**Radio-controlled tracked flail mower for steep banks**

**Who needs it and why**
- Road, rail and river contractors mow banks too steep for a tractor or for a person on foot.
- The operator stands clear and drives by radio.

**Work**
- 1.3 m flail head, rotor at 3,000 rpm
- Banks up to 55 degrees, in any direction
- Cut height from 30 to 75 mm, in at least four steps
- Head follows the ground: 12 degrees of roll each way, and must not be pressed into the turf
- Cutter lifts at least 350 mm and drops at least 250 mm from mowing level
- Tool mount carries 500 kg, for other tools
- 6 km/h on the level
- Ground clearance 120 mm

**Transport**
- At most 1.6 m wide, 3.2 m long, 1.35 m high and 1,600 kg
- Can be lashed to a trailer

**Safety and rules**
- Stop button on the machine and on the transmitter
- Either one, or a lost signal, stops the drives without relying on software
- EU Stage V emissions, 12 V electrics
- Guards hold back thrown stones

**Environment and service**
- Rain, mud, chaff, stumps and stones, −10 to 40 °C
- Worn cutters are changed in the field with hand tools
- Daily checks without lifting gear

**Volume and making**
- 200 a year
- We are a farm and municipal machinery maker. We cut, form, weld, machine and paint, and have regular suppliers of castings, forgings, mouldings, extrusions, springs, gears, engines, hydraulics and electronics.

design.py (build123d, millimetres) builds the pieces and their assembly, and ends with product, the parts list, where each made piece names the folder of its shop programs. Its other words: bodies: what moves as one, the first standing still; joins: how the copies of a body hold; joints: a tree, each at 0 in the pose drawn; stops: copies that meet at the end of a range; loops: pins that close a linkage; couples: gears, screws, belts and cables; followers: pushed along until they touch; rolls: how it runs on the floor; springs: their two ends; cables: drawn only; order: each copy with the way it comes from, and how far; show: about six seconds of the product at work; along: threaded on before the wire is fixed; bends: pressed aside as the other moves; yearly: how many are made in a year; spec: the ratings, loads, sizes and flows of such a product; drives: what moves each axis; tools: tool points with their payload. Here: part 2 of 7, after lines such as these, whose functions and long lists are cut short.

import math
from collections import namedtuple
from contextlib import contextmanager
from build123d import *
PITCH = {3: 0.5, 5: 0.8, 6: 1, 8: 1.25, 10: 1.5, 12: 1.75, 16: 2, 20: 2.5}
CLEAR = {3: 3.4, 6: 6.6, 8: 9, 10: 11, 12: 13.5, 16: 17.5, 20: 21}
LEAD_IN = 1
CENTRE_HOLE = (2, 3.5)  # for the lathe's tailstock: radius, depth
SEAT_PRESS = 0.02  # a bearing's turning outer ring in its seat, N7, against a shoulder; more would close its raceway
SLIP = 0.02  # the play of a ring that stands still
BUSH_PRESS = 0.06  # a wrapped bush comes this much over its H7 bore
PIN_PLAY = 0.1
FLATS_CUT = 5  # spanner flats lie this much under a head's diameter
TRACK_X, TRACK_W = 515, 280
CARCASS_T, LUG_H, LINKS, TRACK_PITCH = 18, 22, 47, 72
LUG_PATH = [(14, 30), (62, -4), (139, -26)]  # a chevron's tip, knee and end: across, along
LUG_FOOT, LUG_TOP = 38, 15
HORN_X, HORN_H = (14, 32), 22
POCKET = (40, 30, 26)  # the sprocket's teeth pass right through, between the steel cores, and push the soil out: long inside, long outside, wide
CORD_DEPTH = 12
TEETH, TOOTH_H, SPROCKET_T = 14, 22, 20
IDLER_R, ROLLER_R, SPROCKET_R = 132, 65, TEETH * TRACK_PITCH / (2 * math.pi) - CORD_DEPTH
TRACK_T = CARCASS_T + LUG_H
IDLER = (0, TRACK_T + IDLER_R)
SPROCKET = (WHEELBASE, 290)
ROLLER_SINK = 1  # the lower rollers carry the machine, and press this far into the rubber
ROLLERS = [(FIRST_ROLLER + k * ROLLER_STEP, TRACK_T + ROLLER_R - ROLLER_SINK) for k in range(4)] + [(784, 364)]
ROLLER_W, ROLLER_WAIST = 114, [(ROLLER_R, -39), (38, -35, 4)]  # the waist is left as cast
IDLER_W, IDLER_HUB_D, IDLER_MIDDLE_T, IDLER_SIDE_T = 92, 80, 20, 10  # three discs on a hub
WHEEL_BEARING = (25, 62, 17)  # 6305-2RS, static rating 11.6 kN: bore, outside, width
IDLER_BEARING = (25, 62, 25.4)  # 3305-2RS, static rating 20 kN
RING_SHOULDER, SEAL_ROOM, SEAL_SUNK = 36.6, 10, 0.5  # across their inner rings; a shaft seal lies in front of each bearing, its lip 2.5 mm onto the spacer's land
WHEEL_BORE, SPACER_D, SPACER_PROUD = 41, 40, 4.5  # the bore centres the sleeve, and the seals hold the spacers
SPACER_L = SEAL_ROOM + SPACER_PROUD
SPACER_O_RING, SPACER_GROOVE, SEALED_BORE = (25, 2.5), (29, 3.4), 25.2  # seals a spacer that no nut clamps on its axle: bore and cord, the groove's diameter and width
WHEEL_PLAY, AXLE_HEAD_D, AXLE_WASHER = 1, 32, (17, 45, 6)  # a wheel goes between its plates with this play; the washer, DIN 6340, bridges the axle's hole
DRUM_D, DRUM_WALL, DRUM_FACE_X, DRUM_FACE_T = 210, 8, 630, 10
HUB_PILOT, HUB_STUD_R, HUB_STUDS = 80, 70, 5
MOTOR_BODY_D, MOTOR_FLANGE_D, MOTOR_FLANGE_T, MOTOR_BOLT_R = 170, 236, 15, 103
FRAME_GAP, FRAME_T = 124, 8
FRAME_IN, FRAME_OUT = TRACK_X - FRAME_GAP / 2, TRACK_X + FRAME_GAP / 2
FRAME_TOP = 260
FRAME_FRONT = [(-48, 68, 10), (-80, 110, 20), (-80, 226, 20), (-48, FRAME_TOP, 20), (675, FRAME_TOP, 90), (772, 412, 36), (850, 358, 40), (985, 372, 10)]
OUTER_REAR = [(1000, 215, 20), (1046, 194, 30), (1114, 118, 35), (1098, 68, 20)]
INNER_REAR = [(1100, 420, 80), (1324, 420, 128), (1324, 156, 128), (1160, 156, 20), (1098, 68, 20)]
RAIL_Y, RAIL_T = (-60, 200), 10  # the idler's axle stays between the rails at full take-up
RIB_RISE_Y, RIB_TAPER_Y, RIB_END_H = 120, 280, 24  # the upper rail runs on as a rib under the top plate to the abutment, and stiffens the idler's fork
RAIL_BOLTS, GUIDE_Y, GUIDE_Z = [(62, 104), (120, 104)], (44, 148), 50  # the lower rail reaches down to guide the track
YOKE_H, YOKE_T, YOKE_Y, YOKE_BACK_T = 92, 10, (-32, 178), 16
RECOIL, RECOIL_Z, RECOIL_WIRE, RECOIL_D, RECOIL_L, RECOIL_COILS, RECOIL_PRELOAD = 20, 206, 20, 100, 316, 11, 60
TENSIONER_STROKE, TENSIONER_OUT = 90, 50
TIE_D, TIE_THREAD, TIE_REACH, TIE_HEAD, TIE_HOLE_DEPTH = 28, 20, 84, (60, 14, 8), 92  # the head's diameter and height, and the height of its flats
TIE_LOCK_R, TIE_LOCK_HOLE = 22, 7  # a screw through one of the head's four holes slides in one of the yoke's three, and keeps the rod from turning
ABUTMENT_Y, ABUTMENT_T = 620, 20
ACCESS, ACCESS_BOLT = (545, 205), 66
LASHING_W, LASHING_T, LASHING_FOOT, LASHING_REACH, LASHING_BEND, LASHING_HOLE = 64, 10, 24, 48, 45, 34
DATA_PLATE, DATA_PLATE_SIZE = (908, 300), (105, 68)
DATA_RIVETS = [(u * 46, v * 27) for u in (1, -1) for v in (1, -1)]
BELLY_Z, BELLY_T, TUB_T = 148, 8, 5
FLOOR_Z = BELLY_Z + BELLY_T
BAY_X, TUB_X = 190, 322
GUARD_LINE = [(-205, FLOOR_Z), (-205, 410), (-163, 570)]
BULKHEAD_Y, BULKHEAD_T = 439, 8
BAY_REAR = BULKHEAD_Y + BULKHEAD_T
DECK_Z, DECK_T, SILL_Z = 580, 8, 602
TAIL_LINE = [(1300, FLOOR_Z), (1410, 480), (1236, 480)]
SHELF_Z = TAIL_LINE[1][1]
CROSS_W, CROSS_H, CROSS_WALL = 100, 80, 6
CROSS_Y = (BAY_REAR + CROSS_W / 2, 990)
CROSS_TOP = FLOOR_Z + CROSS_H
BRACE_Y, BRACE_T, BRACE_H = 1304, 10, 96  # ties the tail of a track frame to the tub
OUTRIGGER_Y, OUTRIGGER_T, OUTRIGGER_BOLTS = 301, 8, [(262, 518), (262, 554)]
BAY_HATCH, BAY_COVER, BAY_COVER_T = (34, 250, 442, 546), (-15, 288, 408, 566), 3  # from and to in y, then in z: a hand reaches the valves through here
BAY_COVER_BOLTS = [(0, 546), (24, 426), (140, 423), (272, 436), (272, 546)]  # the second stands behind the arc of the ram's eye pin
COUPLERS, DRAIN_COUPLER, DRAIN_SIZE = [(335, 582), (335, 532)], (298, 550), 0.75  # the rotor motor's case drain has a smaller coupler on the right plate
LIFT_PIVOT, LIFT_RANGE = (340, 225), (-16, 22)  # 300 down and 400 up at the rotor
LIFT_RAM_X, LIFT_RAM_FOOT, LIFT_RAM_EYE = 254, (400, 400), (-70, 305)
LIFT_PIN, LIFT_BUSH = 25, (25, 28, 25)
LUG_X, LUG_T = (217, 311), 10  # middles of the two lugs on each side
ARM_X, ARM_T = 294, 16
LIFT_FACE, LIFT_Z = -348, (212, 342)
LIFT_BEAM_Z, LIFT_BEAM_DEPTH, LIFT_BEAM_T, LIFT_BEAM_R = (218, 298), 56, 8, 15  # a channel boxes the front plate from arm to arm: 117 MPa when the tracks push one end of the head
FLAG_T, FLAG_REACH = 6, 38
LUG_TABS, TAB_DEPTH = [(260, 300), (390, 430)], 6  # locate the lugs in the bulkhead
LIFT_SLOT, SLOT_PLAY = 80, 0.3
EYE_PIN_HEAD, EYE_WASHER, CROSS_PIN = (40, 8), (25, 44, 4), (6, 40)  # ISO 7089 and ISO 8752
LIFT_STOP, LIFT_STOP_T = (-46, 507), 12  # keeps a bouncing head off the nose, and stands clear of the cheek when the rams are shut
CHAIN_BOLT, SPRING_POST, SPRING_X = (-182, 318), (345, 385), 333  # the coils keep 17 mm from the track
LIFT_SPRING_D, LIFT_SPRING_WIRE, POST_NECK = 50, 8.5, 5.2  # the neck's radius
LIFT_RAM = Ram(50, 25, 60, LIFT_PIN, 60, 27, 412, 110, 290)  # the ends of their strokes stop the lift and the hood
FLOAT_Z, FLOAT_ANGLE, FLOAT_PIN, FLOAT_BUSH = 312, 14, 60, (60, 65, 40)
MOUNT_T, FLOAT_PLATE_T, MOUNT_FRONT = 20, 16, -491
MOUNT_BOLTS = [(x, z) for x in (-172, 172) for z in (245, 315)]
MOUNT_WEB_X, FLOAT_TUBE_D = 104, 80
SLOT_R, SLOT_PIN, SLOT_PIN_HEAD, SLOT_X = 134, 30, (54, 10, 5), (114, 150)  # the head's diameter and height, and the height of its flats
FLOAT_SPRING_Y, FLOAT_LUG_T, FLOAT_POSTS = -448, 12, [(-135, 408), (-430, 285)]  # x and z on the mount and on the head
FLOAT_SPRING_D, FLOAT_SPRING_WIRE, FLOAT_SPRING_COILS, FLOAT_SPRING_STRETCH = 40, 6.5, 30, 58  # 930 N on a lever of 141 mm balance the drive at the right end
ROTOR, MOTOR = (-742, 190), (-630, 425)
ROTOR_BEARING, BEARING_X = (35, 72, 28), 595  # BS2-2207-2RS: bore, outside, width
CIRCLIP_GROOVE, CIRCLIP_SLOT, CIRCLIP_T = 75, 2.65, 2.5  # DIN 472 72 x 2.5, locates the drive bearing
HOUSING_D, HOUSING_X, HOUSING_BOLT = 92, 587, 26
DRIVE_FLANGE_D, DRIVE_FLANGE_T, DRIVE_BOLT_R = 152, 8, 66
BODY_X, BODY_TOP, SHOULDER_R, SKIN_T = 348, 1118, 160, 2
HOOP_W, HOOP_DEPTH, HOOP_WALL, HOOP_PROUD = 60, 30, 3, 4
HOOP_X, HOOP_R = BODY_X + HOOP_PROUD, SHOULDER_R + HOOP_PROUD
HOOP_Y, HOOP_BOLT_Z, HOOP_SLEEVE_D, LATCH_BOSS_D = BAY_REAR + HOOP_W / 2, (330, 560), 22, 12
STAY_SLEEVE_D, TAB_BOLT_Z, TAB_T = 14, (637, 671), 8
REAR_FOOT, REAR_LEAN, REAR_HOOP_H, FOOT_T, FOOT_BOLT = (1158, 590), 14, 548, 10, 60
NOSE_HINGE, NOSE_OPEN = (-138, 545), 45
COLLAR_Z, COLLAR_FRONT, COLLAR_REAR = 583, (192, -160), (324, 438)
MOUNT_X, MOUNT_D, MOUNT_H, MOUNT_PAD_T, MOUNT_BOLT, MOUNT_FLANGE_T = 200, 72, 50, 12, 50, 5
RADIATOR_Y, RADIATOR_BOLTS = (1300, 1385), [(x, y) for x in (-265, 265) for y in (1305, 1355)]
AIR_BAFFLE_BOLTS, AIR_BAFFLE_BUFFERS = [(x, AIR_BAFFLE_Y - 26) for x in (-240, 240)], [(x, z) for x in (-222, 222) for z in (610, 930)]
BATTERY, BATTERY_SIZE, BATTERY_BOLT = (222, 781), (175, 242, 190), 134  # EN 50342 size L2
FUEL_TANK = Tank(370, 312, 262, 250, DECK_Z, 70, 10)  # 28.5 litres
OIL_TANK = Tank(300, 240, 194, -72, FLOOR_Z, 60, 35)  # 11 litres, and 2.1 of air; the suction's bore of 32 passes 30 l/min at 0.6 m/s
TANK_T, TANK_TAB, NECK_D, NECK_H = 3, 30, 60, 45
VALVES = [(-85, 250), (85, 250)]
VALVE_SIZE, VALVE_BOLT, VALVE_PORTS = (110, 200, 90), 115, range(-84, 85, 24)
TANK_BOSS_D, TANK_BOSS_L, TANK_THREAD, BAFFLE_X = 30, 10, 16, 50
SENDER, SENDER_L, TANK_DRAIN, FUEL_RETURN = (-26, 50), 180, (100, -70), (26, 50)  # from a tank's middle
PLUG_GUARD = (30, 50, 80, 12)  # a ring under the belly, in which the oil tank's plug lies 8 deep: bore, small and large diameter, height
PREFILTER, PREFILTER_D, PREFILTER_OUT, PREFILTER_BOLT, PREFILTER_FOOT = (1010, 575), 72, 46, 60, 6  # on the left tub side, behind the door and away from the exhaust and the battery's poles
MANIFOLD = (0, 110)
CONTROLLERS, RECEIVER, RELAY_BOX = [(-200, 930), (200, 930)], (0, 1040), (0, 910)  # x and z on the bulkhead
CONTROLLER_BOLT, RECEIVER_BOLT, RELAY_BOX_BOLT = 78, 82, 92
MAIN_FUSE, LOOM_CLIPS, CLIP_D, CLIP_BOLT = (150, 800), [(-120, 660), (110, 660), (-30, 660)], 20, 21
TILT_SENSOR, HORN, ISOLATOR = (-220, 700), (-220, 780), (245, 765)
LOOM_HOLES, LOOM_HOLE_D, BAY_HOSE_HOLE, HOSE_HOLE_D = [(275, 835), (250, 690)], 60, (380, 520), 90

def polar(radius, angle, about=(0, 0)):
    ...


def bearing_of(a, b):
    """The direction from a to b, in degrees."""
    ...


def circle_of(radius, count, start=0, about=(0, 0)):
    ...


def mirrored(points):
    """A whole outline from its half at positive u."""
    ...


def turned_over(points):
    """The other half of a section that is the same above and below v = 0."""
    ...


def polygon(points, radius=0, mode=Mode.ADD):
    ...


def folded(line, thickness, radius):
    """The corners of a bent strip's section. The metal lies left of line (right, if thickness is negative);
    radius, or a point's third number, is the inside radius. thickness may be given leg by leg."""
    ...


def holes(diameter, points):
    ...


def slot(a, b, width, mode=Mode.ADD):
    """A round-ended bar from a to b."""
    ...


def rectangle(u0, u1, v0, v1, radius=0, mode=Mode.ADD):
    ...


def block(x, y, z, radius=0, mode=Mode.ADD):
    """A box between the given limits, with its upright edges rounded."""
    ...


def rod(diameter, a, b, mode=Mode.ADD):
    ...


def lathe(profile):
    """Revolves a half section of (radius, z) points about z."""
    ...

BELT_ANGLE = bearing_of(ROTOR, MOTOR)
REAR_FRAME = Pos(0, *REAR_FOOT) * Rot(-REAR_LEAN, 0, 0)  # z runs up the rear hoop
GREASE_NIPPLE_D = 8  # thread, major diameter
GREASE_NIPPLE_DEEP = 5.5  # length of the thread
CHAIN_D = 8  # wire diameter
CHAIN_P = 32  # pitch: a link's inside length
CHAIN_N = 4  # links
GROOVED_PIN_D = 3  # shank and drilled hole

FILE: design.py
def ring(bore, outside, length, edge=0):
    """A sleeve from z = 0 up, its outer edges broken."""
    with BuildPart() as sleeve:
        with BuildSketch():
            Circle(outside / 2)
            Circle(bore / 2, mode=Mode.SUBTRACT)
        extrude(amount=length)
        if edge:
            chamfer(sleeve.edges().filter_by(GeomType.CIRCLE).sort_by(SortBy.RADIUS)[2:], edge)
    return sleeve.part


def inner_ring(bore, outside, width, edge):
    with BuildPart() as race:
        add(ring(bore, outside, width))
        chamfer(race.edges().filter_by(GeomType.CIRCLE).sort_by(SortBy.RADIUS)[:2], edge)
    return race.part


def ball_row(size, shoulder, play):
    """The room that a bearing's balls or rollers sweep, which locates one ring in the other."""
    return Pos(0, 0, 4 - play) * ring(shoulder - 2, size[1] - 7 + 2 * play, size[2] - 8 + 2 * play)


def bearing_inner(size, shoulder, edge):
    with BuildPart() as race:
        add([inner_ring(size[0], shoulder, size[2], edge), ball_row(size, shoulder, 0)])
    return race.part


def bearing_outer(size, shoulder, edge):
    with BuildPart() as race:
        add(ring(shoulder + 0.1, *size[1:], edge))
        add(ball_row(size, shoulder, 0.05), mode=Mode.SUBTRACT)
    return race.part


def make_wheel_bearing_inner():
    return bearing_inner(WHEEL_BEARING, RING_SHOULDER, 0.6)


def make_wheel_bearing_outer():
    return bearing_outer(WHEEL_BEARING, RING_SHOULDER, 0.6)


def make_idler_bearing_inner():
    return bearing_inner(IDLER_BEARING, RING_SHOULDER, 0.6)


def make_idler_bearing_outer():
    return bearing_outer(IDLER_BEARING, RING_SHOULDER, 0.6)


def make_rotor_bearing_inner():
    return bearing_inner(ROTOR_BEARING, 46, 0.6)


def make_rotor_bearing_outer():
    return bearing_outer(ROTOR_BEARING, 46, 0.6)


def make_circlip():
    r = CIRCLIP_GROOVE / 2
    with BuildPart() as clip:
        with BuildSketch():
            Circle(r)
            holes(CIRCLIP_GROOVE - 10.2, [(0, -1.3)])
            rectangle(-11, 11, -r + 3, -r + 7.8)
            rectangle(-4.8, 4.8, -r - 1, 0, mode=Mode.SUBTRACT)
            holes(3, [(x, 5 - r) for x in (-7.8, 7.8)])
        extrude(amount=CIRCLIP_T)
    return clip.part


def wrapped_bush(bore, outside, length):
    return ring(bore, outside + BUSH_PRESS, length, 0.5)


def make_lift_bush():
    return wrapped_bush(*LIFT_BUSH)


def make_float_bush():
    return wrapped_bush(*FLOAT_BUSH)


def centre_hole(z, way):
    add(Solid.make_cone(CENTRE_HOLE[0], 0, CENTRE_HOLE[1], Plane((0, 0, z), z_dir=(0, 0, way))), mode=Mode.SUBTRACT)


def headed_pin(d, grip, thread, reach, head, high, flats):
    """A pin whose head stands on z = 0, with spanner flats on its top; its shank is grip long, and its thread reaches that much further."""
    root, relief = thread / 2 - 0.65 * PITCH[thread], math.ceil(1.5 * PITCH[thread])
    with BuildPart() as pin:
        lathe([(0, high), (head / 2 - LEAD_IN, high), (head / 2, high - LEAD_IN), (head / 2, 0.5), (head / 2 - 0.5, 0), (d / 2, 0), (d / 2, LEAD_IN - grip), (d / 2 - LEAD_IN, -grip), (root - 0.2, -grip), (root - 0.2, -grip - relief),
               (thread / 2, -grip - relief), (thread / 2, 1.5 - grip - reach), (thread / 2 - 1.5, -grip - reach), (0, -grip - reach)])
        with Locations((head / 2, 0, high), (-head / 2, 0, high)):
            Box(FLATS_CUT, head, 2 * flats, mode=Mode.SUBTRACT)
        centre_hole(-grip - reach, 1)
    return pin.part


def plain_pin(d, length):
    with BuildPart() as pin:
        Cylinder(d / 2, length, align=(Align.CENTER, Align.CENTER, Align.MIN))
        chamfer(pin.edges().filter_by(GeomType.CIRCLE), LEAD_IN)
        centre_hole(length, -1)
    return pin.part


RAM_ELBOW, HOSE_END = (16, 28, 12), (19, 10, 18, 36)  # thread, reach and height above the tube; across the nut's flats, its thread's length, the ferrule's diameter and reach
LIFT_HOSE_ENDS, HOOD_HOSE_ENDS = [1], [0, 1]  # the ports that have one; close to the bulkhead, the lift rams' rear elbows are their hoses' own ends


def ram_eye(ram, greased=False):
    rod(2 * ram.pin, (0, -ram.eye_w / 2, 0), (0, ram.eye_w / 2, 0))
    if greased:
        rod(GREASE_NIPPLE_D, (0, 0, ram.pin - GREASE_NIPPLE_DEEP), (0, 0, ram.pin), Mode.SUBTRACT)
        rod(3, (0, 0, 0), (0, 0, ram.pin), Mode.SUBTRACT)
    rod(ram.pin + 0.1, (0, -ram.eye_w / 2, 0), (0, ram.eye_w / 2, 0), Mode.SUBTRACT)


def ram_ports(ram):
    return ram.neck + 45, ram.barrel - 35


def ram_mouth(ram, k, further=0):
    """The end of the elbow on port k, or a point further along its hose."""
    return ram_ports(ram)[k] - RAM_ELBOW[1] - further, 0, ram.tube / 2 + RAM_ELBOW[2]


def ram_barrel(ram, ports=True):
    """The pin lies along y at the origin; the barrel points to +x."""
    base = ram.neck + 10
    with BuildPart() as barrel:
        rod(ram.tube, (ram.neck, 0, 0), (ram.barrel, 0, 0))
        chamfer(barrel.edges().filter_by(GeomType.CIRCLE), 1)
        rod(ram.rod, (ram.pin * 0.7, 0, 0), (base, 0, 0))
        ram_eye(ram)
        for k, x in enumerate(ram_ports(ram) if ports else ()):  # oil ports, each with an elbow that points back
            rod(20, (x, 0, 0), (x, 0, ram.tube / 2 + 22))
            rod(RAM_ELBOW[0], ram_mouth(ram, k, -RAM_ELBOW[1]), ram_mouth(ram, k))
        rod(ram.bore, (base, 0, 0), (base + 20 + ram.stroke, 0, 0), Mode.SUBTRACT)
        rod(ram.rod + 0.1, (base, 0, 0), (ram.barrel, 0, 0), Mode.SUBTRACT)
    return barrel.part


def ram_rod(ram, greased=False):
    """The pin lies along y at the origin; the piston lies toward -x."""
    tail = ram.neck + 10 - ram.closed
    with BuildPart() as piston_rod:
        rod(ram.bore - 0.1, (tail, 0, 0), (tail + 20, 0, 0))
        rod(ram.rod, (tail, 0, 0), (-ram.pin * 0.7, 0, 0))
        ram_eye(ram, greased)
    return piston_rod.part


def make_hose_end():
    flats, thread, ferrule, reach = HOSE_END
    with BuildPart() as end:  # z = 0 seats on the elbow
        with BuildSketch(Plane.XY.offset(-thread)):
            RegularPolygon(flats / 2, 6, major_radius=False, rotation=30)
        extrude(amount=thread + 4)
        lathe([(0, 0), (6, 0), (6, 8), (ferrule / 2, 10), (ferrule / 2, reach - 1), (ferrule / 2 - 1, reach), (0, reach)])
        rod(RAM_ELBOW[0], (0, 0, -thread), (0, 0, 0), Mode.SUBTRACT)
    return end.part


def grommet(hole, plate, wall=5):
    r, lip = hole / 2, 3
    half = [(r - wall, plate / 2 + lip, 1.5), (r + lip, plate / 2 + lip, 1.5), (r + lip, plate / 2), (r, plate / 2)]
    with BuildPart() as edging:
        lathe([*half, *turned_over(half)])
    return edging.part


def coil(outer, wire, length):
    return ring(outer - 2 * wire, outer, length)


def hooked_coil(outer, wire, length):
    """A tension spring: its coils as a plain tube, and at each end a hook in the plane y = 0."""
    r = (outer - wire) / 2
    with BuildPart() as spring:
        with BuildSketch(Plane.YZ):
            with Locations((0, 2 * r)):
                Circle(wire / 2)
        revolve(axis=Axis((0, 0, r), (0, -1, 0)), revolution_arc=270)
        mirror(about=Plane.XY.offset(length / 2))
        for z in (2 * r, length - 2 * r):
            rod(wire, (0, 0, z), (r, 0, z))
        add(Pos(0, 0, 2 * r - wire / 4) * coil(outer, wire, length - 4 * r + wire / 2))
        block((-outer, outer), (-outer, outer), (0, length), mode=Mode.INTERSECT)  # the length counts to the middle of the hooks' wire
    return spring.part


# ================================================================ tracks
TRACK_WHEELS = [(IDLER, IDLER_R), (ROLLERS[3], ROLLER_R - ROLLER_SINK), (SPROCKET, SPROCKET_R), (ROLLERS[4], ROLLER_R)]
TRACK_RUNS = [bearing_of(a, b) + math.degrees(math.asin((ra - rb) / math.dist(a, b))) for (a, ra), (b, rb) in zip(TRACK_WHEELS, TRACK_WHEELS[1:] + TRACK_WHEELS[:1])]


def track_stretches():
    """Round each wheel and on to the next: centre, radius, heading on arrival, wrap, and the lengths of arc and run at the cords."""
    for k, (centre, r) in enumerate(TRACK_WHEELS):
        (after, r_after), wrap = TRACK_WHEELS[(k + 1) % 4], (TRACK_RUNS[k] - TRACK_RUNS[k - 1]) % 360
        yield centre, r, TRACK_RUNS[k - 1], wrap, math.radians(wrap) * (r + CORD_DEPTH), math.sqrt(math.dist(centre, after) ** 2 - (r - r_after) ** 2)


TRACK_LENGTH = sum(arc + run for *_, arc, run in track_stretches())
LINK = TRACK_LENGTH / LINKS
SPROCKET_CROWN = sum(arc + run for *_, arc, run in list(track_stretches())[:2]) + list(track_stretches())[2][4] / 2  # middle of the wrap, where a tooth lies
TOOTH_ANGLE = TRACK_RUNS[1] - 90 + (TRACK_RUNS[2] - TRACK_RUNS[1]) % 360 / 2


def on_track(s, height):
    """The point that lies s along the track and height outside its running face."""
    s %= TRACK_LENGTH
    for centre, r, heading, wrap, arc, run in track_stretches():
        if s < arc + run + 1e-6:
            return polar(max(s - arc, 0), heading + wrap, polar(r + height, heading - 90 + wrap * min(s / arc, 1), centre))
        s -= arc + run


def track_loop(height):
    edges, stretches = [], list(track_stretches())
    for k, (centre, r, heading, wrap, *_) in enumerate(stretches):
        arc = [polar(r + height, heading - 90 + wrap * f, centre) for f in (0, 0.5, 1)]
        after = stretches[(k + 1) % 4]
        edges += [Edge.make_three_point_arc(*arc), Edge.make_line(arc[2], polar(after[1] + height, after[2] - 90, after[0]))]
    return Wire(edges)


def make_track():
    def section(x, s, low, high, foot, top):
        return Wire.make_polygon([(x, *on_track(s + d, h)) for d, h in ((-foot / 2, low), (foot / 2, low), (top / 2, high), (-top / 2, high))])

    links = [SPROCKET_CROWN + k * LINK for k in range(LINKS)]
    lugs = [Solid.make_loft([section(side * x, s + ahead + side * LINK / 4, CARCASS_T - 6, TRACK_T, LUG_FOOT, LUG_TOP) for x, ahead in LUG_PATH], ruled=True) for s in links for side in (1, -1)]
    horns = [Solid.extrude(Face(section(x, s + LINK / 2, 2, -HORN_H, 34, 16)), (HORN_X[1] - HORN_X[0], 0, 0)) for s in links for x in (HORN_X[0], -HORN_X[1])]
    pockets = [Solid.extrude(Face(section(-POCKET[2] / 2, s, -3, CARCASS_T + 3, *POCKET[:2])), (POCKET[2], 0, 0)) for s in links]
    with BuildPart() as track:
        with BuildSketch(Plane.YZ):
            add(Face(track_loop(CARCASS_T), [track_loop(0)]))
        extrude(amount=TRACK_W / 2, both=True)
        add(pockets, mode=Mode.SUBTRACT)
        add(lugs + horns)
    return track.part


def bearing_bore(width, size):
    """A wheel's whole bore from its top face down: at each end a seat for bearing and seal."""
    seat, h = (size[1] - SEAT_PRESS) / 2, width / 2
    top = [(seat + LEAD_IN, h), (seat, h - LEAD_IN), (seat, h - SEAL_ROOM - size[2]), (WHEEL_BORE / 2, h - SEAL_ROOM - size[2])]
    return top + turned_over(top)


def make_track_roller():
    half = [(ROLLER_R - 3, -ROLLER_W / 2), (ROLLER_R, 3 - ROLLER_W / 2), *ROLLER_WAIST]
    with BuildPart() as roller:
        lathe([*bearing_bore(ROLLER_W, WHEEL_BEARING), *half, *turned_over(half)])
    return roller.part


def make_idler_hub():
    h, r = IDLER_W / 2, IDLER_HUB_D / 2
    with BuildPart() as hub:
        lathe([*bearing_bore(IDLER_W, IDLER_BEARING), (r - LEAD_IN, -h), (r, LEAD_IN - h), (r, h - LEAD_IN), (r - LEAD_IN, h)])
    return hub.part


def idler_disc(thickness):
    with BuildPart() as disc:
        with BuildSketch():
            Circle(IDLER_R)
            holes(IDLER_HUB_D + 0.4, [(0, 0)])
            holes(44, circle_of(85, 5))  # let the mud out
        extrude(amount=thickness / 2, both=True)
    return disc.part


def make_idler_middle_disc():
    return idler_disc(IDLER_MIDDLE_T)


def make_idler_side_disc():
    return idler_disc(IDLER_SIDE_T)


def spacer(length, bore=WHEEL_BEARING[0] + 1):
    return ring(bore, SPACER_D, length, 2)  # the chamfer leads it into the seal, and leaves a face that bears on the inner ring alone


def make_wheel_spacer():
    return spacer(SPACER_L)


def make_sealed_spacer(groove=True):
    d, width = SPACER_GROOVE
    with BuildPart() as sleeve:
        add(spacer(SPACER_L, SEALED_BORE))
        if groove:
            rod(d, (0, 0, (SPACER_L - width) / 2), (0, 0, (SPACER_L + width) / 2), Mode.SUBTRACT)
    return sleeve.part


def make_spacer_o_ring():
    bore, cord = SPACER_O_RING
    with BuildPart() as o_ring:
        Torus((bore + cord) / 2, cord / 2)
    return o_ring.part


def make_roller_sleeve():
    return spacer(ROLLER_W - 2 * (SEAL_ROOM + WHEEL_BEARING[2]))


def make_idler_sleeve():
    return spacer(IDLER_W - 2 * (SEAL_ROOM + IDLER_BEARING[2]))


AXLE_FLATS = 8


def make_roller_axle():
    """Its head slides in the inner plate, so that the nut clamps the inner rings to the outer plate whatever the gap has welded up to."""
    return headed_pin(WHEEL_BEARING[0] - SLIP, FRAME_GAP - WHEEL_PLAY + FRAME_T - 1, 16, 27, AXLE_HEAD_D, WHEEL_PLAY + FRAME_T + 1 + AXLE_FLATS, AXLE_FLATS)


def make_idler_axle():
    return plain_pin(IDLER_BEARING[0] - SLIP, FRAME_GAP - 2)


def make_sprocket_ring():
    with BuildPart() as sprocket:
        with BuildSketch():
            Circle(SPROCKET_R)
            with PolarLocations(0, TEETH):
                polygon([(SPROCKET_R - 6, -17), (SPROCKET_R + TOOTH_H, -7, 4), (SPROCKET_R + TOOTH_H, 7, 4), (SPROCKET_R - 6, 17)])
            Circle(DRUM_D / 2 - DRUM_WALL - 4, mode=Mode.SUBTRACT)
        extrude(amount=SPROCKET_T)
    return sprocket.part


def make_sprocket_drum():
    return ring(DRUM_D - 2 * DRUM_WALL, DRUM_D, DRUM_FACE_X - TRACK_X - SPROCKET_T / 2)


def make_sprocket_face():
    with BuildPart() as face:
        with BuildSketch():
            Circle(DRUM_D / 2 - 4)
            holes(HUB_PILOT + 0.5, [(0, 0)])
            holes(CLEAR[12], circle_of(HUB_STUD_R, HUB_STUDS))
        extrude(amount=DRUM_FACE_T)
    return face.part


WHEEL_MOTOR_PORTS = [(-20, -202, 24), (20, -202, 24), (-26, -170, 16), (0, -170, 16), (26, -170, 16)]  # forward, reverse, case drain, brake release, second speed: across, along, size


def make_wheel_motor_case():
    nose = DRUM_FACE_X - FRAME_IN - 32
    with BuildPart() as case:  # z = 0 seats on the track frame
        lathe([(0, -225), (62, -225), (70, -215), (70, -150), (MOTOR_BODY_D / 2, -140), (MOTOR_BODY_D / 2, 0), (MOTOR_FLANGE_D / 2, 0), (MOTOR_FLANGE_D / 2, MOTOR_FLANGE_T), (80, MOTOR_FLANGE_T), (76, 90), (60, 110), (60, nose),
               (25.05, nose), (25.05, 30), (40, 30), (40, 9.8), (0, 9.8)])
        for x, y in circle_of(MOTOR_BOLT_R, 6):
            rod(12, (x, y, 0), (x, y, MOTOR_FLANGE_T), Mode.SUBTRACT)
        for y, z, d in WHEEL_MOTOR_PORTS:
            rod(d, (50, y, z), (78, y, z))
    return case.part


def make_wheel_motor_hub():
    face = DRUM_FACE_X - FRAME_IN
    with BuildPart() as hub:
        lathe([(0, 10), (39.9, 10), (39.9, 29.9), (25, 29.9), (25, face - 30), (55, face - 30), (88, face - 16), (88, face), (HUB_PILOT / 2, face), (HUB_PILOT / 2, face + 7), (HUB_PILOT / 2 - 1, face + 8), (22, face + 8), (22, face + 2), (0, face + 2)])
        for x, y in circle_of(HUB_STUD_R, HUB_STUDS):
            rod(12, (x, y, face), (x, y, face + 25))
    return hub.part


def frame_plate(rear, axle):
    polygon([*FRAME_FRONT, *rear])
    holes(axle + 0.3, ROLLERS)
    holes(CLEAR[10], RAIL_BOLTS)


ACCESS_BOLTS = [(ACCESS[0] + d, ACCESS[1]) for d in (-ACCESS_BOLT, ACCESS_BOLT)]
DATA_HOLES = [(DATA_PLATE[0] + u, DATA_PLATE[1] + v) for u, v in DATA_RIVETS]


def make_outer_track_plate():
    with BuildPart() as plate:
        with BuildSketch(Plane.YZ):
            frame_plate(OUTER_REAR, WHEEL_BEARING[0])
            slot(polar(-25, 0, ACCESS), polar(25, 0, ACCESS), 40, Mode.SUBTRACT)
            holes(8, ACCESS_BOLTS)
            holes(GROOVED_PIN_D, DATA_HOLES)
        extrude(amount=FRAME_T / 2, both=True)
    return plate.part


def make_inner_track_plate():
    with BuildPart() as plate:
        with BuildSketch(Plane.YZ):
            frame_plate(INNER_REAR, AXLE_HEAD_D)
            holes(MOTOR_BODY_D + 0.6, [SPROCKET])
            holes(CLEAR[12], circle_of(MOTOR_BOLT_R, 6, 90, SPROCKET))
        extrude(amount=FRAME_T / 2, both=True)
    return plate.part


def make_track_frame_top():
    with BuildPart() as top:
        with BuildSketch():
            rectangle(-(FRAME_GAP + FRAME_T) / 2, (FRAME_GAP + FRAME_T) / 2, 160, ABUTMENT_Y + 5)
        extrude(amount=6)
    return top.part


def make_track_frame_back():
    with BuildPart() as back:
        with BuildSketch(Plane.YZ):
            polygon(folded([(865, 354), (980, 366), (994, 210)], -6, 14))
        extrude(amount=FRAME_GAP / 2, both=True)
    return back.part


def make_motor_brace():
    with BuildPart() as brace:
        with BuildSketch(Plane.XZ):
            Rectangle(FRAME_IN - FRAME_T - TUB_X, BRACE_H)
        extrude(amount=-BRACE_T)
    return brace.part


def make_abutment():
    with BuildPart() as plate:
        with BuildSketch(Plane.XZ):
            rectangle(-FRAME_GAP / 2, FRAME_GAP / 2, RECOIL_Z - 38, FRAME_TOP)
            holes(CLEAR[16], [(0, RECOIL_Z)])
        extrude(amount=-ABUTMENT_T)
    return plate.part


def make_upper_rail():
    low = IDLER[1] + YOKE_H / 2 + 0.5
    with BuildPart() as rail:
        with BuildSketch(Plane.YZ):
            polygon([(RAIL_Y[0], low, 3), (RIB_TAPER_Y, low), (ABUTMENT_Y, FRAME_TOP - RIB_END_H), (ABUTMENT_Y, FRAME_TOP), (RIB_RISE_Y, FRAME_TOP), (RAIL_Y[0], low + 20, 3)])
        extrude(amount=RAIL_T / 2, both=True)
    return rail.part


def make_lower_rail():
    top, low = IDLER[1] - YOKE_H / 2 - 0.5, 84
    with BuildPart() as rail:
        with BuildSketch(Plane.YZ):
            polygon([(RAIL_Y[0], low), (GUIDE_Y[0] - 8, low), (GUIDE_Y[0], GUIDE_Z, 12), (GUIDE_Y[1], GUIDE_Z, 12), (GUIDE_Y[1] + 8, low), (RAIL_Y[1], low), (RAIL_Y[1], top), (RAIL_Y[0], top)], 3)
            holes(10, RAIL_BOLTS)
        extrude(amount=RAIL_T / 2, both=True)
    return rail.part


SPRING_SEAT = YOKE_Y[1] + YOKE_BACK_T
TENSIONER_L = ABUTMENT_Y - SPRING_SEAT - RECOIL
YOKE_IN = IDLER_W / 2 + SPACER_PROUD + WHEEL_PLAY / 2


def make_yoke_leg(set_screw=True):
    rear = SPRING_SEAT + 5
    with BuildPart() as leg:
        with BuildSketch(Plane.YZ):  # its heel is cut away to clear the first roller when the idler is drawn back
            polygon([(YOKE_Y[0], -YOKE_H / 2, 20), (rear - YOKE_H / 2, -YOKE_H / 2, 10), (rear, 0, 10), (rear, YOKE_H / 2, 4), (YOKE_Y[0], YOKE_H / 2, 20)])
            holes(IDLER_BEARING[0], [(0, 0)])
        extrude(amount=YOKE_T / 2, both=True)
        if set_screw:
            rod(5, (0, YOKE_Y[0], 0), (0, 0, 0), Mode.SUBTRACT)
    return leg.part


def make_yoke_back():
    low, high = RECOIL_Z - RECOIL_D / 2, RECOIL_Z + RECOIL_D / 2
    with BuildPart() as back:
        with BuildSketch(Plane.XZ):
            polygon(mirrored([(30, low), (YOKE_IN, low + 20), (YOKE_IN, high, 20)]))
            holes(TIE_D + 1, [(0, RECOIL_Z)])
            holes(TIE_LOCK_HOLE, circle_of(TIE_LOCK_R, 3, 90, (0, RECOIL_Z)))
        extrude(amount=-YOKE_BACK_T)
    return back.part


def make_recoil_spring():
    return coil(RECOIL_D, RECOIL_WIRE, RECOIL_L)


TIE_LOCK_HOLES = circle_of(TIE_LOCK_R, 4, 45)


def make_tie_rod(lock_holes=True):
    with BuildPart() as tie:
        add(headed_pin(TIE_D, YOKE_BACK_T + RECOIL, TIE_THREAD, TIE_REACH, *TIE_HEAD))
        for x, y in TIE_LOCK_HOLES if lock_holes else ():
            rod(6, (x, y, 0), (x, y, TIE_HEAD[1]), Mode.SUBTRACT)
    return tie.part


TENSIONER_STUD = ABUTMENT_T + 22


def make_tensioner():
    collar, guide = ABUTMENT_Y - SPRING_SEAT - RECOIL_L, RECOIL_D / 2 - RECOIL_WIRE - 2
    foot = collar - 12 - TENSIONER_OUT
    with BuildPart() as cylinder:  # z = 0 seats on the abutment; its barrel guides the spring, and is drawn in one with the ram as it stands on a new track
        lathe([(0, -TENSIONER_STUD), (8, -TENSIONER_STUD), (8, 0), (28, 0), (28, foot), (20, foot), (20, collar - 12), (RECOIL_D / 2, collar - 12), (RECOIL_D / 2, collar), (guide, collar), (guide, TENSIONER_L - 3), (guide - 3, TENSIONER_L),
               (TIE_THREAD / 2, TENSIONER_L), (TIE_THREAD / 2, TENSIONER_L - TIE_HOLE_DEPTH), (0, TENSIONER_L - TIE_HOLE_DEPTH)])
        rod(9, (0, 0, foot - 6), (40, 0, foot - 6))  # the grease valve, behind the access cover
    return cylinder.part


def make_access_cover():
    with BuildPart() as cover:
        with BuildSketch(Plane.YZ):
            polygon([(*polar(104, 0, ACCESS), 14), (*polar(46, 90, ACCESS), 70), (*polar(104, 180, ACCESS), 14), (*polar(46, 270, ACCESS), 70)])
            holes(CLEAR[8], ACCESS_BOLTS)
        extrude(amount=1.5, both=True)
    return cover.part


def make_lashing_plate():
    r, eye = LASHING_W / 2, Rot(0, -LASHING_BEND, 0) * Pos(LASHING_REACH, 0, 0)
    with BuildPart() as plate:  # its foot is welded on z = 0; its eye stands off toward +x, so that a hook passes through
        with BuildSketch(Plane.XZ):
            polygon(folded([(-LASHING_FOOT - r, 0), (0, 0), polar(LASHING_REACH + r, LASHING_BEND)], LASHING_T, 24))
        extrude(amount=r, both=True)
        with BuildSketch():
            rectangle(-LASHING_FOOT - LASHING_W, -LASHING_FOOT, -LASHING_W, LASHING_W)
            holes(LASHING_W, [(-LASHING_FOOT, 0)])
        extrude(amount=LASHING_T, mode=Mode.SUBTRACT)
        with BuildSketch(Plane(eye)):
            rectangle(0, LASHING_W, -LASHING_W, LASHING_W)
            holes(LASHING_W, [(0, 0)])
            Circle(LASHING_HOLE / 2)
        extrude(amount=LASHING_T + 1, both=True, mode=Mode.SUBTRACT)
    return plate.part


def make_data_plate():
    with BuildPart() as plate:
        with BuildSketch(Plane.YZ):
            RectangleRounded(*DATA_PLATE_SIZE, 5)
            holes(CLEAR[GROOVED_PIN_D], DATA_RIVETS)
        extrude(amount=1)
    return plate.part


# ================================================================ tub
def tank_bolts(tank):
    return [(side * (tank.long + TANK_TAB) / 2, tank.y + d) for side in (1, -1) for d in (-tank.bolt, tank.bolt)]

VALVE_BOLTS = [(x, y + d) for x, y in VALVES for d in (-VALVE_BOLT, VALVE_BOLT)]
OIL_PLUG = (TANK_DRAIN[0], OIL_TANK.y + TANK_DRAIN[1])
MANIFOLD_BOLTS = [(MANIFOLD[0], MANIFOLD[1] + d) for d in (-44, 44)]
BATTERY_BOLTS = [(BATTERY[0], BATTERY[1] + d) for d in (-BATTERY_BOLT, BATTERY_BOLT)]


def make_belly_plate():
    with BuildPart() as belly:
        with BuildSketch():
            polygon(mirrored([(BAY_X + 6, GUARD_LINE[0][0] - 6, 8), (BAY_X + 6, BULKHEAD_Y - 6, 4), (TUB_X + 6, BULKHEAD_Y - 6, 8), (TUB_X + 6, TAIL_LINE[0][0] + 6, 8)]))
            holes(8, tank_bolts(OIL_TANK) + VALVE_BOLTS + MANIFOLD_BOLTS)
            holes(CLEAR[10], BATTERY_BOLTS)
            holes(90, [(0, 780)])  # under the sump's drain plug
            holes(TANK_BOSS_D + 10, [OIL_PLUG])
            holes(20, [(x, y) for x in (-160, 160) for y in (400, 1240)])  # drains
        extrude(amount=BELLY_T)
    return belly.part


def make_plug_guard():
    bore, small, large, high = PLUG_GUARD
    with BuildPart() as guard:  # its cone leads stones and stumps past the plug
        lathe([(bore / 2, 0), (large / 2, 0), (large / 2, 4), (small / 2, high), (bore / 2, high)])
    return guard.part


def make_front_guard():
    with BuildPart() as guard:
        with BuildSketch(Plane.YZ):
            polygon(folded(GUARD_LINE, -TUB_T, 10))
        extrude(amount=BAY_X, both=True)
    return guard.part


def make_bay_side():
    behind_guard = folded(GUARD_LINE, -TUB_T, 10)[3:]
    with BuildPart() as side:
        with BuildSketch(Plane.YZ):
            polygon([*behind_guard, (BULKHEAD_Y, FLOOR_Z), (BULKHEAD_Y, DECK_Z - DECK_T), (behind_guard[0][0] + 8, DECK_Z - DECK_T)])
            holes(CLEAR[12], [NOSE_HINGE])
            holes(HOSE_HOLE_D, [BAY_HOSE_HOLE])
            rectangle(*BAY_HATCH, 20, Mode.SUBTRACT)
            holes(6, BAY_COVER_BOLTS)
        extrude(amount=TUB_T / 2, both=True)
    return side.part


def make_bay_cover():
    with BuildPart() as cover:
        with BuildSketch(Plane.YZ):
            rectangle(*BAY_COVER, 10)
            holes(CLEAR[6], BAY_COVER_BOLTS)
        extrude(amount=BAY_COVER_T / 2, both=True)
    return cover.part


def make_deck():
    with BuildPart() as deck:
        with BuildSketch():
            polygon([(BAY_X - TUB_T + 2, -80), (208, -80, 4), (COLLAR_REAR[0] - 2, BULKHEAD_Y), (BAY_X - TUB_T + 2, BULKHEAD_Y)])
            holes(8, tank_bolts(FUEL_TANK)[:2])
        extrude(amount=DECK_T / 2, both=True)
    return deck.part


def pair(centre, reach):
    return [(centre[0] + d, centre[1]) for d in (-reach, reach)]


CLIP_SCREWS = [(x + CLIP_BOLT, z) for x, z in LOOM_CLIPS]
BULKHEAD_SCREWS = [*pair(CONTROLLERS[0], CONTROLLER_BOLT), *pair(CONTROLLERS[1], CONTROLLER_BOLT), *pair(RECEIVER, RECEIVER_BOLT), *pair(RELAY_BOX, RELAY_BOX_BOLT), *pair(TILT_SENSOR, 28), *pair(HORN, 28), *pair(ISOLATOR, 28), *pair(MAIN_FUSE, 28), *CLIP_SCREWS]


def make_bulkhead():
    inside_hoop = HOOP_X - HOOP_DEPTH - TAB_T
    with BuildPart() as wall:
        with BuildSketch(Plane.XZ):
            polygon(mirrored([(TUB_X + 4, FLOOR_Z), (TUB_X + 4, DECK_Z, 4), (inside_hoop, DECK_Z, 4), (inside_hoop, 1082, 130)]))
            rectangle(-150, 150, CROSS_TOP + 4, 565, 16, Mode.SUBTRACT)  # for the pumps and their hoses
            with Locations(*[(side * x, sum(z) / 2) for side in (1, -1) for x in LUG_X for z in LUG_TABS]):
                Rectangle(LUG_T + 0.3, LUG_TABS[0][1] - LUG_TABS[0][0] + 0.3, mode=Mode.SUBTRACT)
            holes(LOOM_HOLE_D, LOOM_HOLES)
            holes(32, [ISOLATOR])
            holes(6, BULKHEAD_SCREWS)
        extrude(amount=-BULKHEAD_T)
    return wall.part


def make_tub_side():
    notches = [(CROSS_Y[1] + CROSS_W / 2 + 0.3, FLOOR_Z), (CROSS_Y[1] + CROSS_W / 2 + 0.3, CROSS_TOP), (CROSS_Y[1] - CROSS_W / 2 - 0.3, CROSS_TOP), (CROSS_Y[1] - CROSS_W / 2 - 0.3, FLOOR_Z),
               (BAY_REAR + CROSS_W + 0.3, FLOOR_Z), (BAY_REAR + CROSS_W + 0.3, CROSS_TOP), (BAY_REAR, CROSS_TOP)]
    with BuildPart() as side:
        with BuildSketch(Plane.YZ):
            polygon([(BAY_REAR, SILL_Z), (1110, SILL_Z, 20), (1256, 565, 10), (1262, SHELF_Z + 6, 10), (TAIL_LINE[1][0] + 8, SHELF_Z + 6, 10), (TAIL_LINE[0][0] + 6, FLOOR_Z), *notches])
            holes(MOTOR_BODY_D + 10, [SPROCKET])
            holes(46, [ROLLERS[4]])  # the upper roller's axle goes in through here
            holes(CLEAR[12], [(HOOP_Y, z) for z in HOOP_BOLT_Z])
            holes(8, GUSSET_HOLES)
            holes(6, pair(PREFILTER, PREFILTER_BOLT))
        extrude(amount=TUB_T / 2, both=True)
    return side.part


def make_tail_plate():
    with BuildPart() as tail:
        with BuildSketch(Plane.YZ):
            polygon(folded(TAIL_LINE, TUB_T, 10))
        extrude(amount=TUB_X - TUB_T, both=True)
        with BuildSketch(Plane.XY.offset(SHELF_Z)):
            with Locations(*RADIATOR_BOLTS, *AIR_BAFFLE_BOLTS):
                Circle(CLEAR[8] / 2)
        extrude(amount=-TUB_T, mode=Mode.SUBTRACT)
    return tail.part


def make_cross_tube():
    with BuildPart() as tube:
        with BuildSketch(Plane.YZ):
            RectangleRounded(CROSS_W, CROSS_H, 2 * CROSS_WALL)
            RectangleRounded(CROSS_W - 2 * CROSS_WALL, CROSS_H - 2 * CROSS_WALL, CROSS_WALL, mode=Mode.SUBTRACT)
        extrude(amount=FRAME_IN - FRAME_T, both=True)
    return tube.part


def make_mount_pad():
    with BuildPart() as pad:
        with BuildSketch():
            RectangleRounded(2 * MOUNT_BOLT + 32, CROSS_W - 4 * CROSS_WALL, 6)
            holes(10, pair((0, 0), MOUNT_BOLT))
        extrude(amount=MOUNT_PAD_T)
    return pad.part


def make_sill():
    with BuildPart() as sill:
        with BuildSketch():
            rectangle(-(BODY_X - SKIN_T - TUB_X) / 2, (BODY_X - SKIN_T - TUB_X) / 2, BAY_REAR + HOOP_W + 5, 1045)
        extrude(amount=-TUB_T)
    return sill.part


SEAT_LEG = [(-FOOT_BOLT - 30, 0), (-FOOT_BOLT - 60, -130)]
SEAT_LEG_FRAME = Pos(0, *SEAT_LEG[0]) * Rot(bearing_of(*SEAT_LEG), 0, 0)  # y runs down the seat's front leg, z into it
GUSSET_T, GUSSET_BOLTS, GUSSET_FLANGE_BOLT = 3, [(85, -30), (145, -70)], (23, 72)
GUSSET_HOLES = [tuple((REAR_FRAME * SEAT_LEG_FRAME * Pos(0, *p)).position)[1:] for p in GUSSET_BOLTS]


def make_hoop_seat():
    reach = -SEAT_LEG[0][0]
    with BuildPart() as seat:  # in the rear hoop's frame
        with BuildSketch(Plane.YZ):
            polygon(folded([*SEAT_LEG[::-1], (reach, 0), (reach + 10, -70)], -6, 12))
        extrude(amount=23, both=True)
        with Locations((0, FOOT_BOLT), (0, -FOOT_BOLT)):
            Hole(CLEAR[12] / 2, 7)
        with Locations(SEAT_LEG_FRAME * Pos(0, GUSSET_FLANGE_BOLT[1]) * Rot(180, 0, 0)):
            Hole(CLEAR[8] / 2, 7)
    return seat.part


def make_seat_web():
    with BuildPart() as web:  # in the rear hoop's frame
        with BuildSketch(Plane.XZ):
            polygon([(TUB_X, -6), (TUB_X + 44, -6), (TUB_X + 44, -16), (TUB_X + 8, -90), (TUB_X, -90)])
        extrude(amount=3, both=True)
    return web.part


def make_left_seat_gusset():
    start, end = 50, 165
    with BuildPart() as gusset:  # in the frame of the seat's front leg; x = 0 lies on the tub
        with BuildSketch(Plane.XZ.offset(-start)):
            polygon(folded([(0, -114), (0, 0), (44, 0)], -GUSSET_T, 6))
        extrude(amount=start - end)
        with BuildSketch(Plane.YZ):
            polygon([(start, -36), (start, -115), (end - 6, -115)])
            with Locations(*GUSSET_BOLTS):
                Circle(CLEAR[8] / 2)
        extrude(amount=GUSSET_T, mode=Mode.SUBTRACT)
        with Locations(GUSSET_FLANGE_BOLT):
            Hole(CLEAR[8] / 2, GUSSET_T + 1)
    return gusset.part


def make_right_seat_gusset():
    with BuildPart() as gusset:
        add(mirror(make_left_seat_gusset(), Plane.YZ, mode=Mode.PRIVATE))
    return gusset.part


def make_lift_lug():
    with BuildPart() as lug:
        with BuildSketch(Plane.YZ):
            polygon([(BULKHEAD_Y, 170), (BULKHEAD_Y, 455), (375, 450, 30), (328, 405, 20), (335, 320, 30), (280, 220, 45), (320, 170, 20)])
            for z in LUG_TABS:
                rectangle(BULKHEAD_Y, BULKHEAD_Y + TAB_DEPTH, *z)
            holes(LIFT_PIN, [LIFT_PIVOT, LIFT_RAM_FOOT])
            holes(8, [polar(FLAG_REACH, 0, LIFT_PIVOT), polar(FLAG_REACH, -90, LIFT_RAM_FOOT)])
            holes(12, [SPRING_POST])
        extrude(amount=LUG_T / 2, both=True)
    return lug.part


def make_lift_stop():
    with BuildPart() as stop:  # the cheek meets it just beyond the lift's range
        with BuildSketch(Plane.XZ):
            polygon([(BAY_X, LIFT_STOP[1]), (LUG_X[0] + LUG_T / 2, LIFT_STOP[1], 3), (BAY_X + 22, DECK_Z - DECK_T), (BAY_X, DECK_Z - DECK_T)])
        extrude(amount=LIFT_STOP_T / 2, both=True)
    return stop.part


def make_outrigger():
    with BuildPart() as plate:
        with BuildSketch(Plane.XZ):
            polygon([(BAY_X, 490), (282, 498, 8), (282, DECK_Z - DECK_T), (BAY_X, DECK_Z - DECK_T)])
            holes(8, OUTRIGGER_BOLTS)
        extrude(amount=OUTRIGGER_T / 2, both=True)
    return plate.part


def make_coupler_plate():
    with BuildPart() as plate:
        with BuildSketch(Plane.XZ):
            polygon([(245, 502), (364, 502), (364, 610), (306, 610), (306, 571), (245, 571)], 8)
            holes(24 * DRAIN_SIZE + 0.5, [DRAIN_COUPLER])
            holes(CLEAR[8], OUTRIGGER_BOLTS)
            holes(24.5, COUPLERS)
        extrude(amount=2, both=True)
    return plate.part


COUPLER_TAIL, COUPLER_L = 40, 162


def make_coupler(size=1):
    profile = [(0, -COUPLER_TAIL), (8, -COUPLER_TAIL), (8, -18), (12, -18), (12, 0), (17, 0), (17, 38), (19, 40), (19, 72), (16, 74), (16, 104), (10, 108), (10, 120), (12, 122), (12, 158), (9, COUPLER_L), (0, COUPLER_L)]
    with BuildPart() as coupler:  # z = 0 seats on the plate; both halves are drawn as one, coupled
        lathe([(size * r, size * z) for r, z in profile])
        for z, flats in ((4, 36), (106, 28)):
            with BuildSketch(Plane.XY.offset(size * z)):
                RegularPolygon(size * flats / 2, 6, major_radius=False)
            extrude(amount=size * 12)
    return coupler.part


def make_coupler_nut(size=1):
    with BuildPart() as nut:
        with BuildSketch():
            RegularPolygon(size * 16, 6, major_radius=False)
            Circle(size * 12, mode=Mode.SUBTRACT)
        extrude(amount=size * 9)
    return nut.part


# ================================================================ lift
LIFT_BACK = LIFT_FACE + ARM_T
BOSS_X = (LUG_X[0] + LUG_T / 2 + 1, LUG_X[1] - LUG_T / 2 - 1)
BOSS_D = 56
LIFT_PIN_L = LUG_X[1] - LUG_X[0] + LUG_T + FLAG_T + 4
EYE_PIN_X = ARM_X + ARM_T / 2 + 0.5  # under its head
EYE_WASHER_X = LUG_X[0] - LUG_T / 2 - 0.5
CROSS_PIN_X = EYE_WASHER_X - EYE_WASHER[2] - CROSS_PIN[0] / 2
SLOT_ANGLE = bearing_of(LIFT_RAM_FOOT, LIFT_RAM_EYE)


def ram_eye_slot():
    slot(polar(SLOT_PLAY / 2, SLOT_ANGLE, LIFT_RAM_EYE), polar(LIFT_SLOT - SLOT_PLAY / 2, SLOT_ANGLE, LIFT_RAM_EYE), LIFT_PIN + SLOT_PLAY, Mode.SUBTRACT)


def make_lift_front_plate():
    with BuildPart() as plate:
        with BuildSketch(Plane.XZ):
            rectangle(-ARM_X - ARM_T / 2, ARM_X + ARM_T / 2, *LIFT_Z, 6)
            holes(16, MOUNT_BOLTS)
        extrude(amount=-ARM_T)
    return plate.part


def make_lift_beam():
    (low, high), back = LIFT_BEAM_Z, LIFT_BACK + LIFT_BEAM_DEPTH
    with BuildPart() as beam:
        with BuildSketch(Plane.YZ):
            polygon(folded([(LIFT_BACK, low), (back, low), (back, high), (LIFT_BACK, high)], LIFT_BEAM_T, LIFT_BEAM_R))
        extrude(amount=ARM_X - ARM_T / 2, both=True)
    return beam.part


def make_lift_arm():
    with BuildPart() as arm:
        with BuildSketch(Plane.YZ):
            polygon([(LIFT_BACK, LIFT_Z[0] + 4), (-60, LIFT_Z[0] + 4, 200), (LIFT_PIVOT[0] + 46, LIFT_PIVOT[1] - 50, 45), (LIFT_PIVOT[0] + 46, LIFT_PIVOT[1] + 44, 45), (80, 296, 150), (-50, LIFT_Z[1] + 4, 60), (LIFT_BACK, LIFT_Z[1] - 4)])
            rectangle(-270, -175, 242, 298, 12, Mode.SUBTRACT)
            holes(BOSS_D + 0.4, [LIFT_PIVOT])
            ram_eye_slot()
            holes(10, [CHAIN_BOLT])
        extrude(amount=ARM_T / 2, both=True)
    return arm.part


def make_lift_cheek():
    back, (low, high), corner = LIFT_BACK + LIFT_BEAM_DEPTH, LIFT_BEAM_Z, LIFT_BEAM_R + LIFT_BEAM_T
    with BuildPart() as cheek:
        with BuildSketch(Plane.YZ):  # the dip in its top edge clears the nose's hinge bolt
            polygon([(LIFT_BACK, high), (back, high, corner), (back, low + corner), (-170, low + corner, 60), (LIFT_RAM_EYE[0] + 34, LIFT_RAM_EYE[1] - 30, 30), (LIFT_RAM_EYE[0] + 34, LIFT_Z[1] - 6, 30), (-90, LIFT_Z[1] - 6, 30), (-240, 312, 120), (LIFT_BACK, LIFT_Z[1] - 8)])
            ram_eye_slot()
        extrude(amount=LUG_T / 2, both=True)
    return cheek.part


def bushed_tube(bore, outside, length):
    with BuildPart() as tube:
        lathe([(bore / 2 + LEAD_IN, 0), (outside / 2 - LEAD_IN, 0), (outside / 2, LEAD_IN), (outside / 2, length - LEAD_IN), (outside / 2 - LEAD_IN, length), (bore / 2 + LEAD_IN, length), (bore / 2, length - LEAD_IN), (bore / 2, LEAD_IN)])
    return tube.part


def make_lift_boss():
    return bushed_tube(LIFT_BUSH[1], BOSS_D, BOSS_X[1] - BOSS_X[0])


def make_lift_pin():
    return plain_pin(LIFT_PIN - PIN_PLAY, LIFT_PIN_L)


def make_ram_eye_pin(cross_hole=True):
    (head, high), r, hole = EYE_PIN_HEAD, (LIFT_PIN - PIN_PLAY) / 2, CROSS_PIN_X - EYE_PIN_X
    with BuildPart() as pin:
        lathe([(0, high), (head / 2 - LEAD_IN, high), (head / 2, high - LEAD_IN), (head / 2, 0), (r, 0), (r, hole - 7 + LEAD_IN), (r - LEAD_IN, hole - 7), (0, hole - 7)])
        centre_hole(hole - 7, 1)
        if cross_hole:
            rod(CROSS_PIN[0], (-head, 0, hole), (head, 0, hole), Mode.SUBTRACT)
    return pin.part


def make_cross_pin():
    d, length = CROSS_PIN
    with BuildPart() as pin:
        add(Pos(0, 0, -length / 2) * ring(d - 2.4, d + 0.04, length, 0.6))
        block((0, d), (-0.3, 0.3), (-length, length), mode=Mode.SUBTRACT)
    return pin.part


def make_pin_flag():
    with BuildPart() as flag:
        with BuildSketch():
            polygon([(-22, -27, 20), (FLAG_REACH + 13, -12, 10), (FLAG_REACH + 13, 12, 10), (-22, 27, 20)])
            holes(LIFT_PIN + 0.2, [(0, 0)])
            holes(CLEAR[8], [(FLAG_REACH, 0)])
        extrude(amount=FLAG_T)
    return flag.part


def make_ram_spacer():
    return ring(LIFT_PIN + 1, 40, BOSS_X[1] - LIFT_RAM_X - LIFT_RAM.eye_w / 2, 0.5)


def spring_post(length):
    """A welded stud with a neck for a spring's hook, length from its seat; z = 0 seats on the plate."""
    with BuildPart() as post:
        lathe([(0, -6), (5.3, -6), (5.8, -5.5), (5.8, 0), (11, 0), (11, length - 6), (POST_NECK, length - 6), (POST_NECK, length + 6), (11, length + 6), (11, length + 11), (10, length + 12), (0, length + 12)])
    return post.part


SPRING_ANGLE = bearing_of(CHAIN_BOLT, SPRING_POST)
CHAIN_START = polar(-5.2, SPRING_ANGLE, CHAIN_BOLT)
HOOK_PLAY = 0.2


def hooked(post, other, wire):
    """The tip of a hook that lies round a post's neck and is pulled toward other."""
    return polar(POST_NECK + wire / 2 + HOOK_PLAY, bearing_of(other, post), post)


LIFT_HOOKS = [polar(CHAIN_N * CHAIN_P - LIFT_SPRING_WIRE / 2 - HOOK_PLAY, SPRING_ANGLE, CHAIN_START), hooked(SPRING_POST, CHAIN_BOLT, LIFT_SPRING_WIRE)]
FLOAT_HOOKS = [hooked(*FLOAT_POSTS, FLOAT_SPRING_WIRE), hooked(*FLOAT_POSTS[::-1], FLOAT_SPRING_WIRE)]
LIFT_SPRING_L, FLOAT_SPRING_L = math.dist(*LIFT_HOOKS), math.dist(*FLOAT_HOOKS)


def make_chain_spacer():
    return ring(CLEAR[10], 36, SPRING_X - CHAIN_D / 2 - ARM_X - ARM_T / 2, 0.5)


def make_spring_post():
    return spring_post(SPRING_X - LUG_X[1] - LUG_T / 2)


def make_lift_spring():
    return hooked_coil(LIFT_SPRING_D, LIFT_SPRING_WIRE, LIFT_SPRING_L)


def make_float_spring():
    return hooked_coil(FLOAT_SPRING_D, FLOAT_SPRING_WIRE, FLOAT_SPRING_L)


# ================================================================ tool mount
MOUNT_BACK = LIFT_FACE - MOUNT_T
SLOT_PINS = [(side * SLOT_R, FLOAT_Z) for side in (1, -1)]


def make_mount_back_plate():
    with BuildPart() as plate:
        with BuildSketch(Plane.XZ):
            polygon(mirrored([(198, 215, 10), (198, 356, 8), (150, 356, 8), (140, 378, 10)]))
            holes(CLEAR[16], MOUNT_BOLTS)
        extrude(amount=MOUNT_T)
    return plate.part


def make_mount_front_plate():
    x, z = FLOAT_POSTS[0]
    with BuildPart() as plate:
        with BuildSketch(Plane.XZ):
            polygon([(60, 254, 20), (162, 276, 14), (162, 346, 14), (100, 369, 20), (-80, 369, 20), (x + 18, z + 24, 16), (x - 27, z + 24, 16), (-162, 276, 14), (-60, 254, 20)])
            holes(FLOAT_TUBE_D + 0.4, [(0, FLOAT_Z)])
            holes(CLEAR[20], SLOT_PINS)
            holes(12, FLOAT_POSTS[:1])
        extrude(amount=-FLOAT_PLATE_T)
    return plate.part


def make_mount_web():
    with BuildPart() as web:
        with BuildSketch(Plane.YZ):
            polygon([(MOUNT_FRONT + FLOAT_PLATE_T, 270), (MOUNT_BACK, 228), (MOUNT_BACK, 372), (MOUNT_FRONT + FLOAT_PLATE_T, 360)])
        extrude(amount=5, both=True)
    return web.part


def make_float_tube():
    return bushed_tube(FLOAT_BUSH[1], FLOAT_TUBE_D, MOUNT_BACK - MOUNT_FRONT)


def make_thrust_washer():
    return ring(FLOAT_PIN + 1, 108, 2)


def make_slot_pin():
    (head, high, flats), r, grip = SLOT_PIN_HEAD, SLOT_PIN / 2, FLOAT_PLATE_T + 2.5
    with BuildPart() as pin:  # tapped right through; its head stands on z = 0
        lathe([(10, high), (head / 2 - LEAD_IN, high), (head / 2, high - LEAD_IN), (head / 2, 0.5), (head / 2 - 0.5, 0), (r, 0), (r, 0.5 - grip), (r - 0.5, -grip), (10, -grip)])
        with Locations((head / 2, 0, high), (-head / 2, 0, high)):
            Box(FLATS_CUT, head, 2 * flats, mode=Mode.SUBTRACT)
    return pin.part


# ================================================================ flail head
SHELL_R = 8
HOUSING_BOLTS = [(ROTOR[0] + u, ROTOR[1] + v) for u in (-HOUSING_BOLT, HOUSING_BOLT) for v in (-HOUSING_BOLT, HOUSING_BOLT)]
DRIVE_BOLTS = circle_of(DRIVE_BOLT_R, 3, BELT_ANGLE, ROTOR)
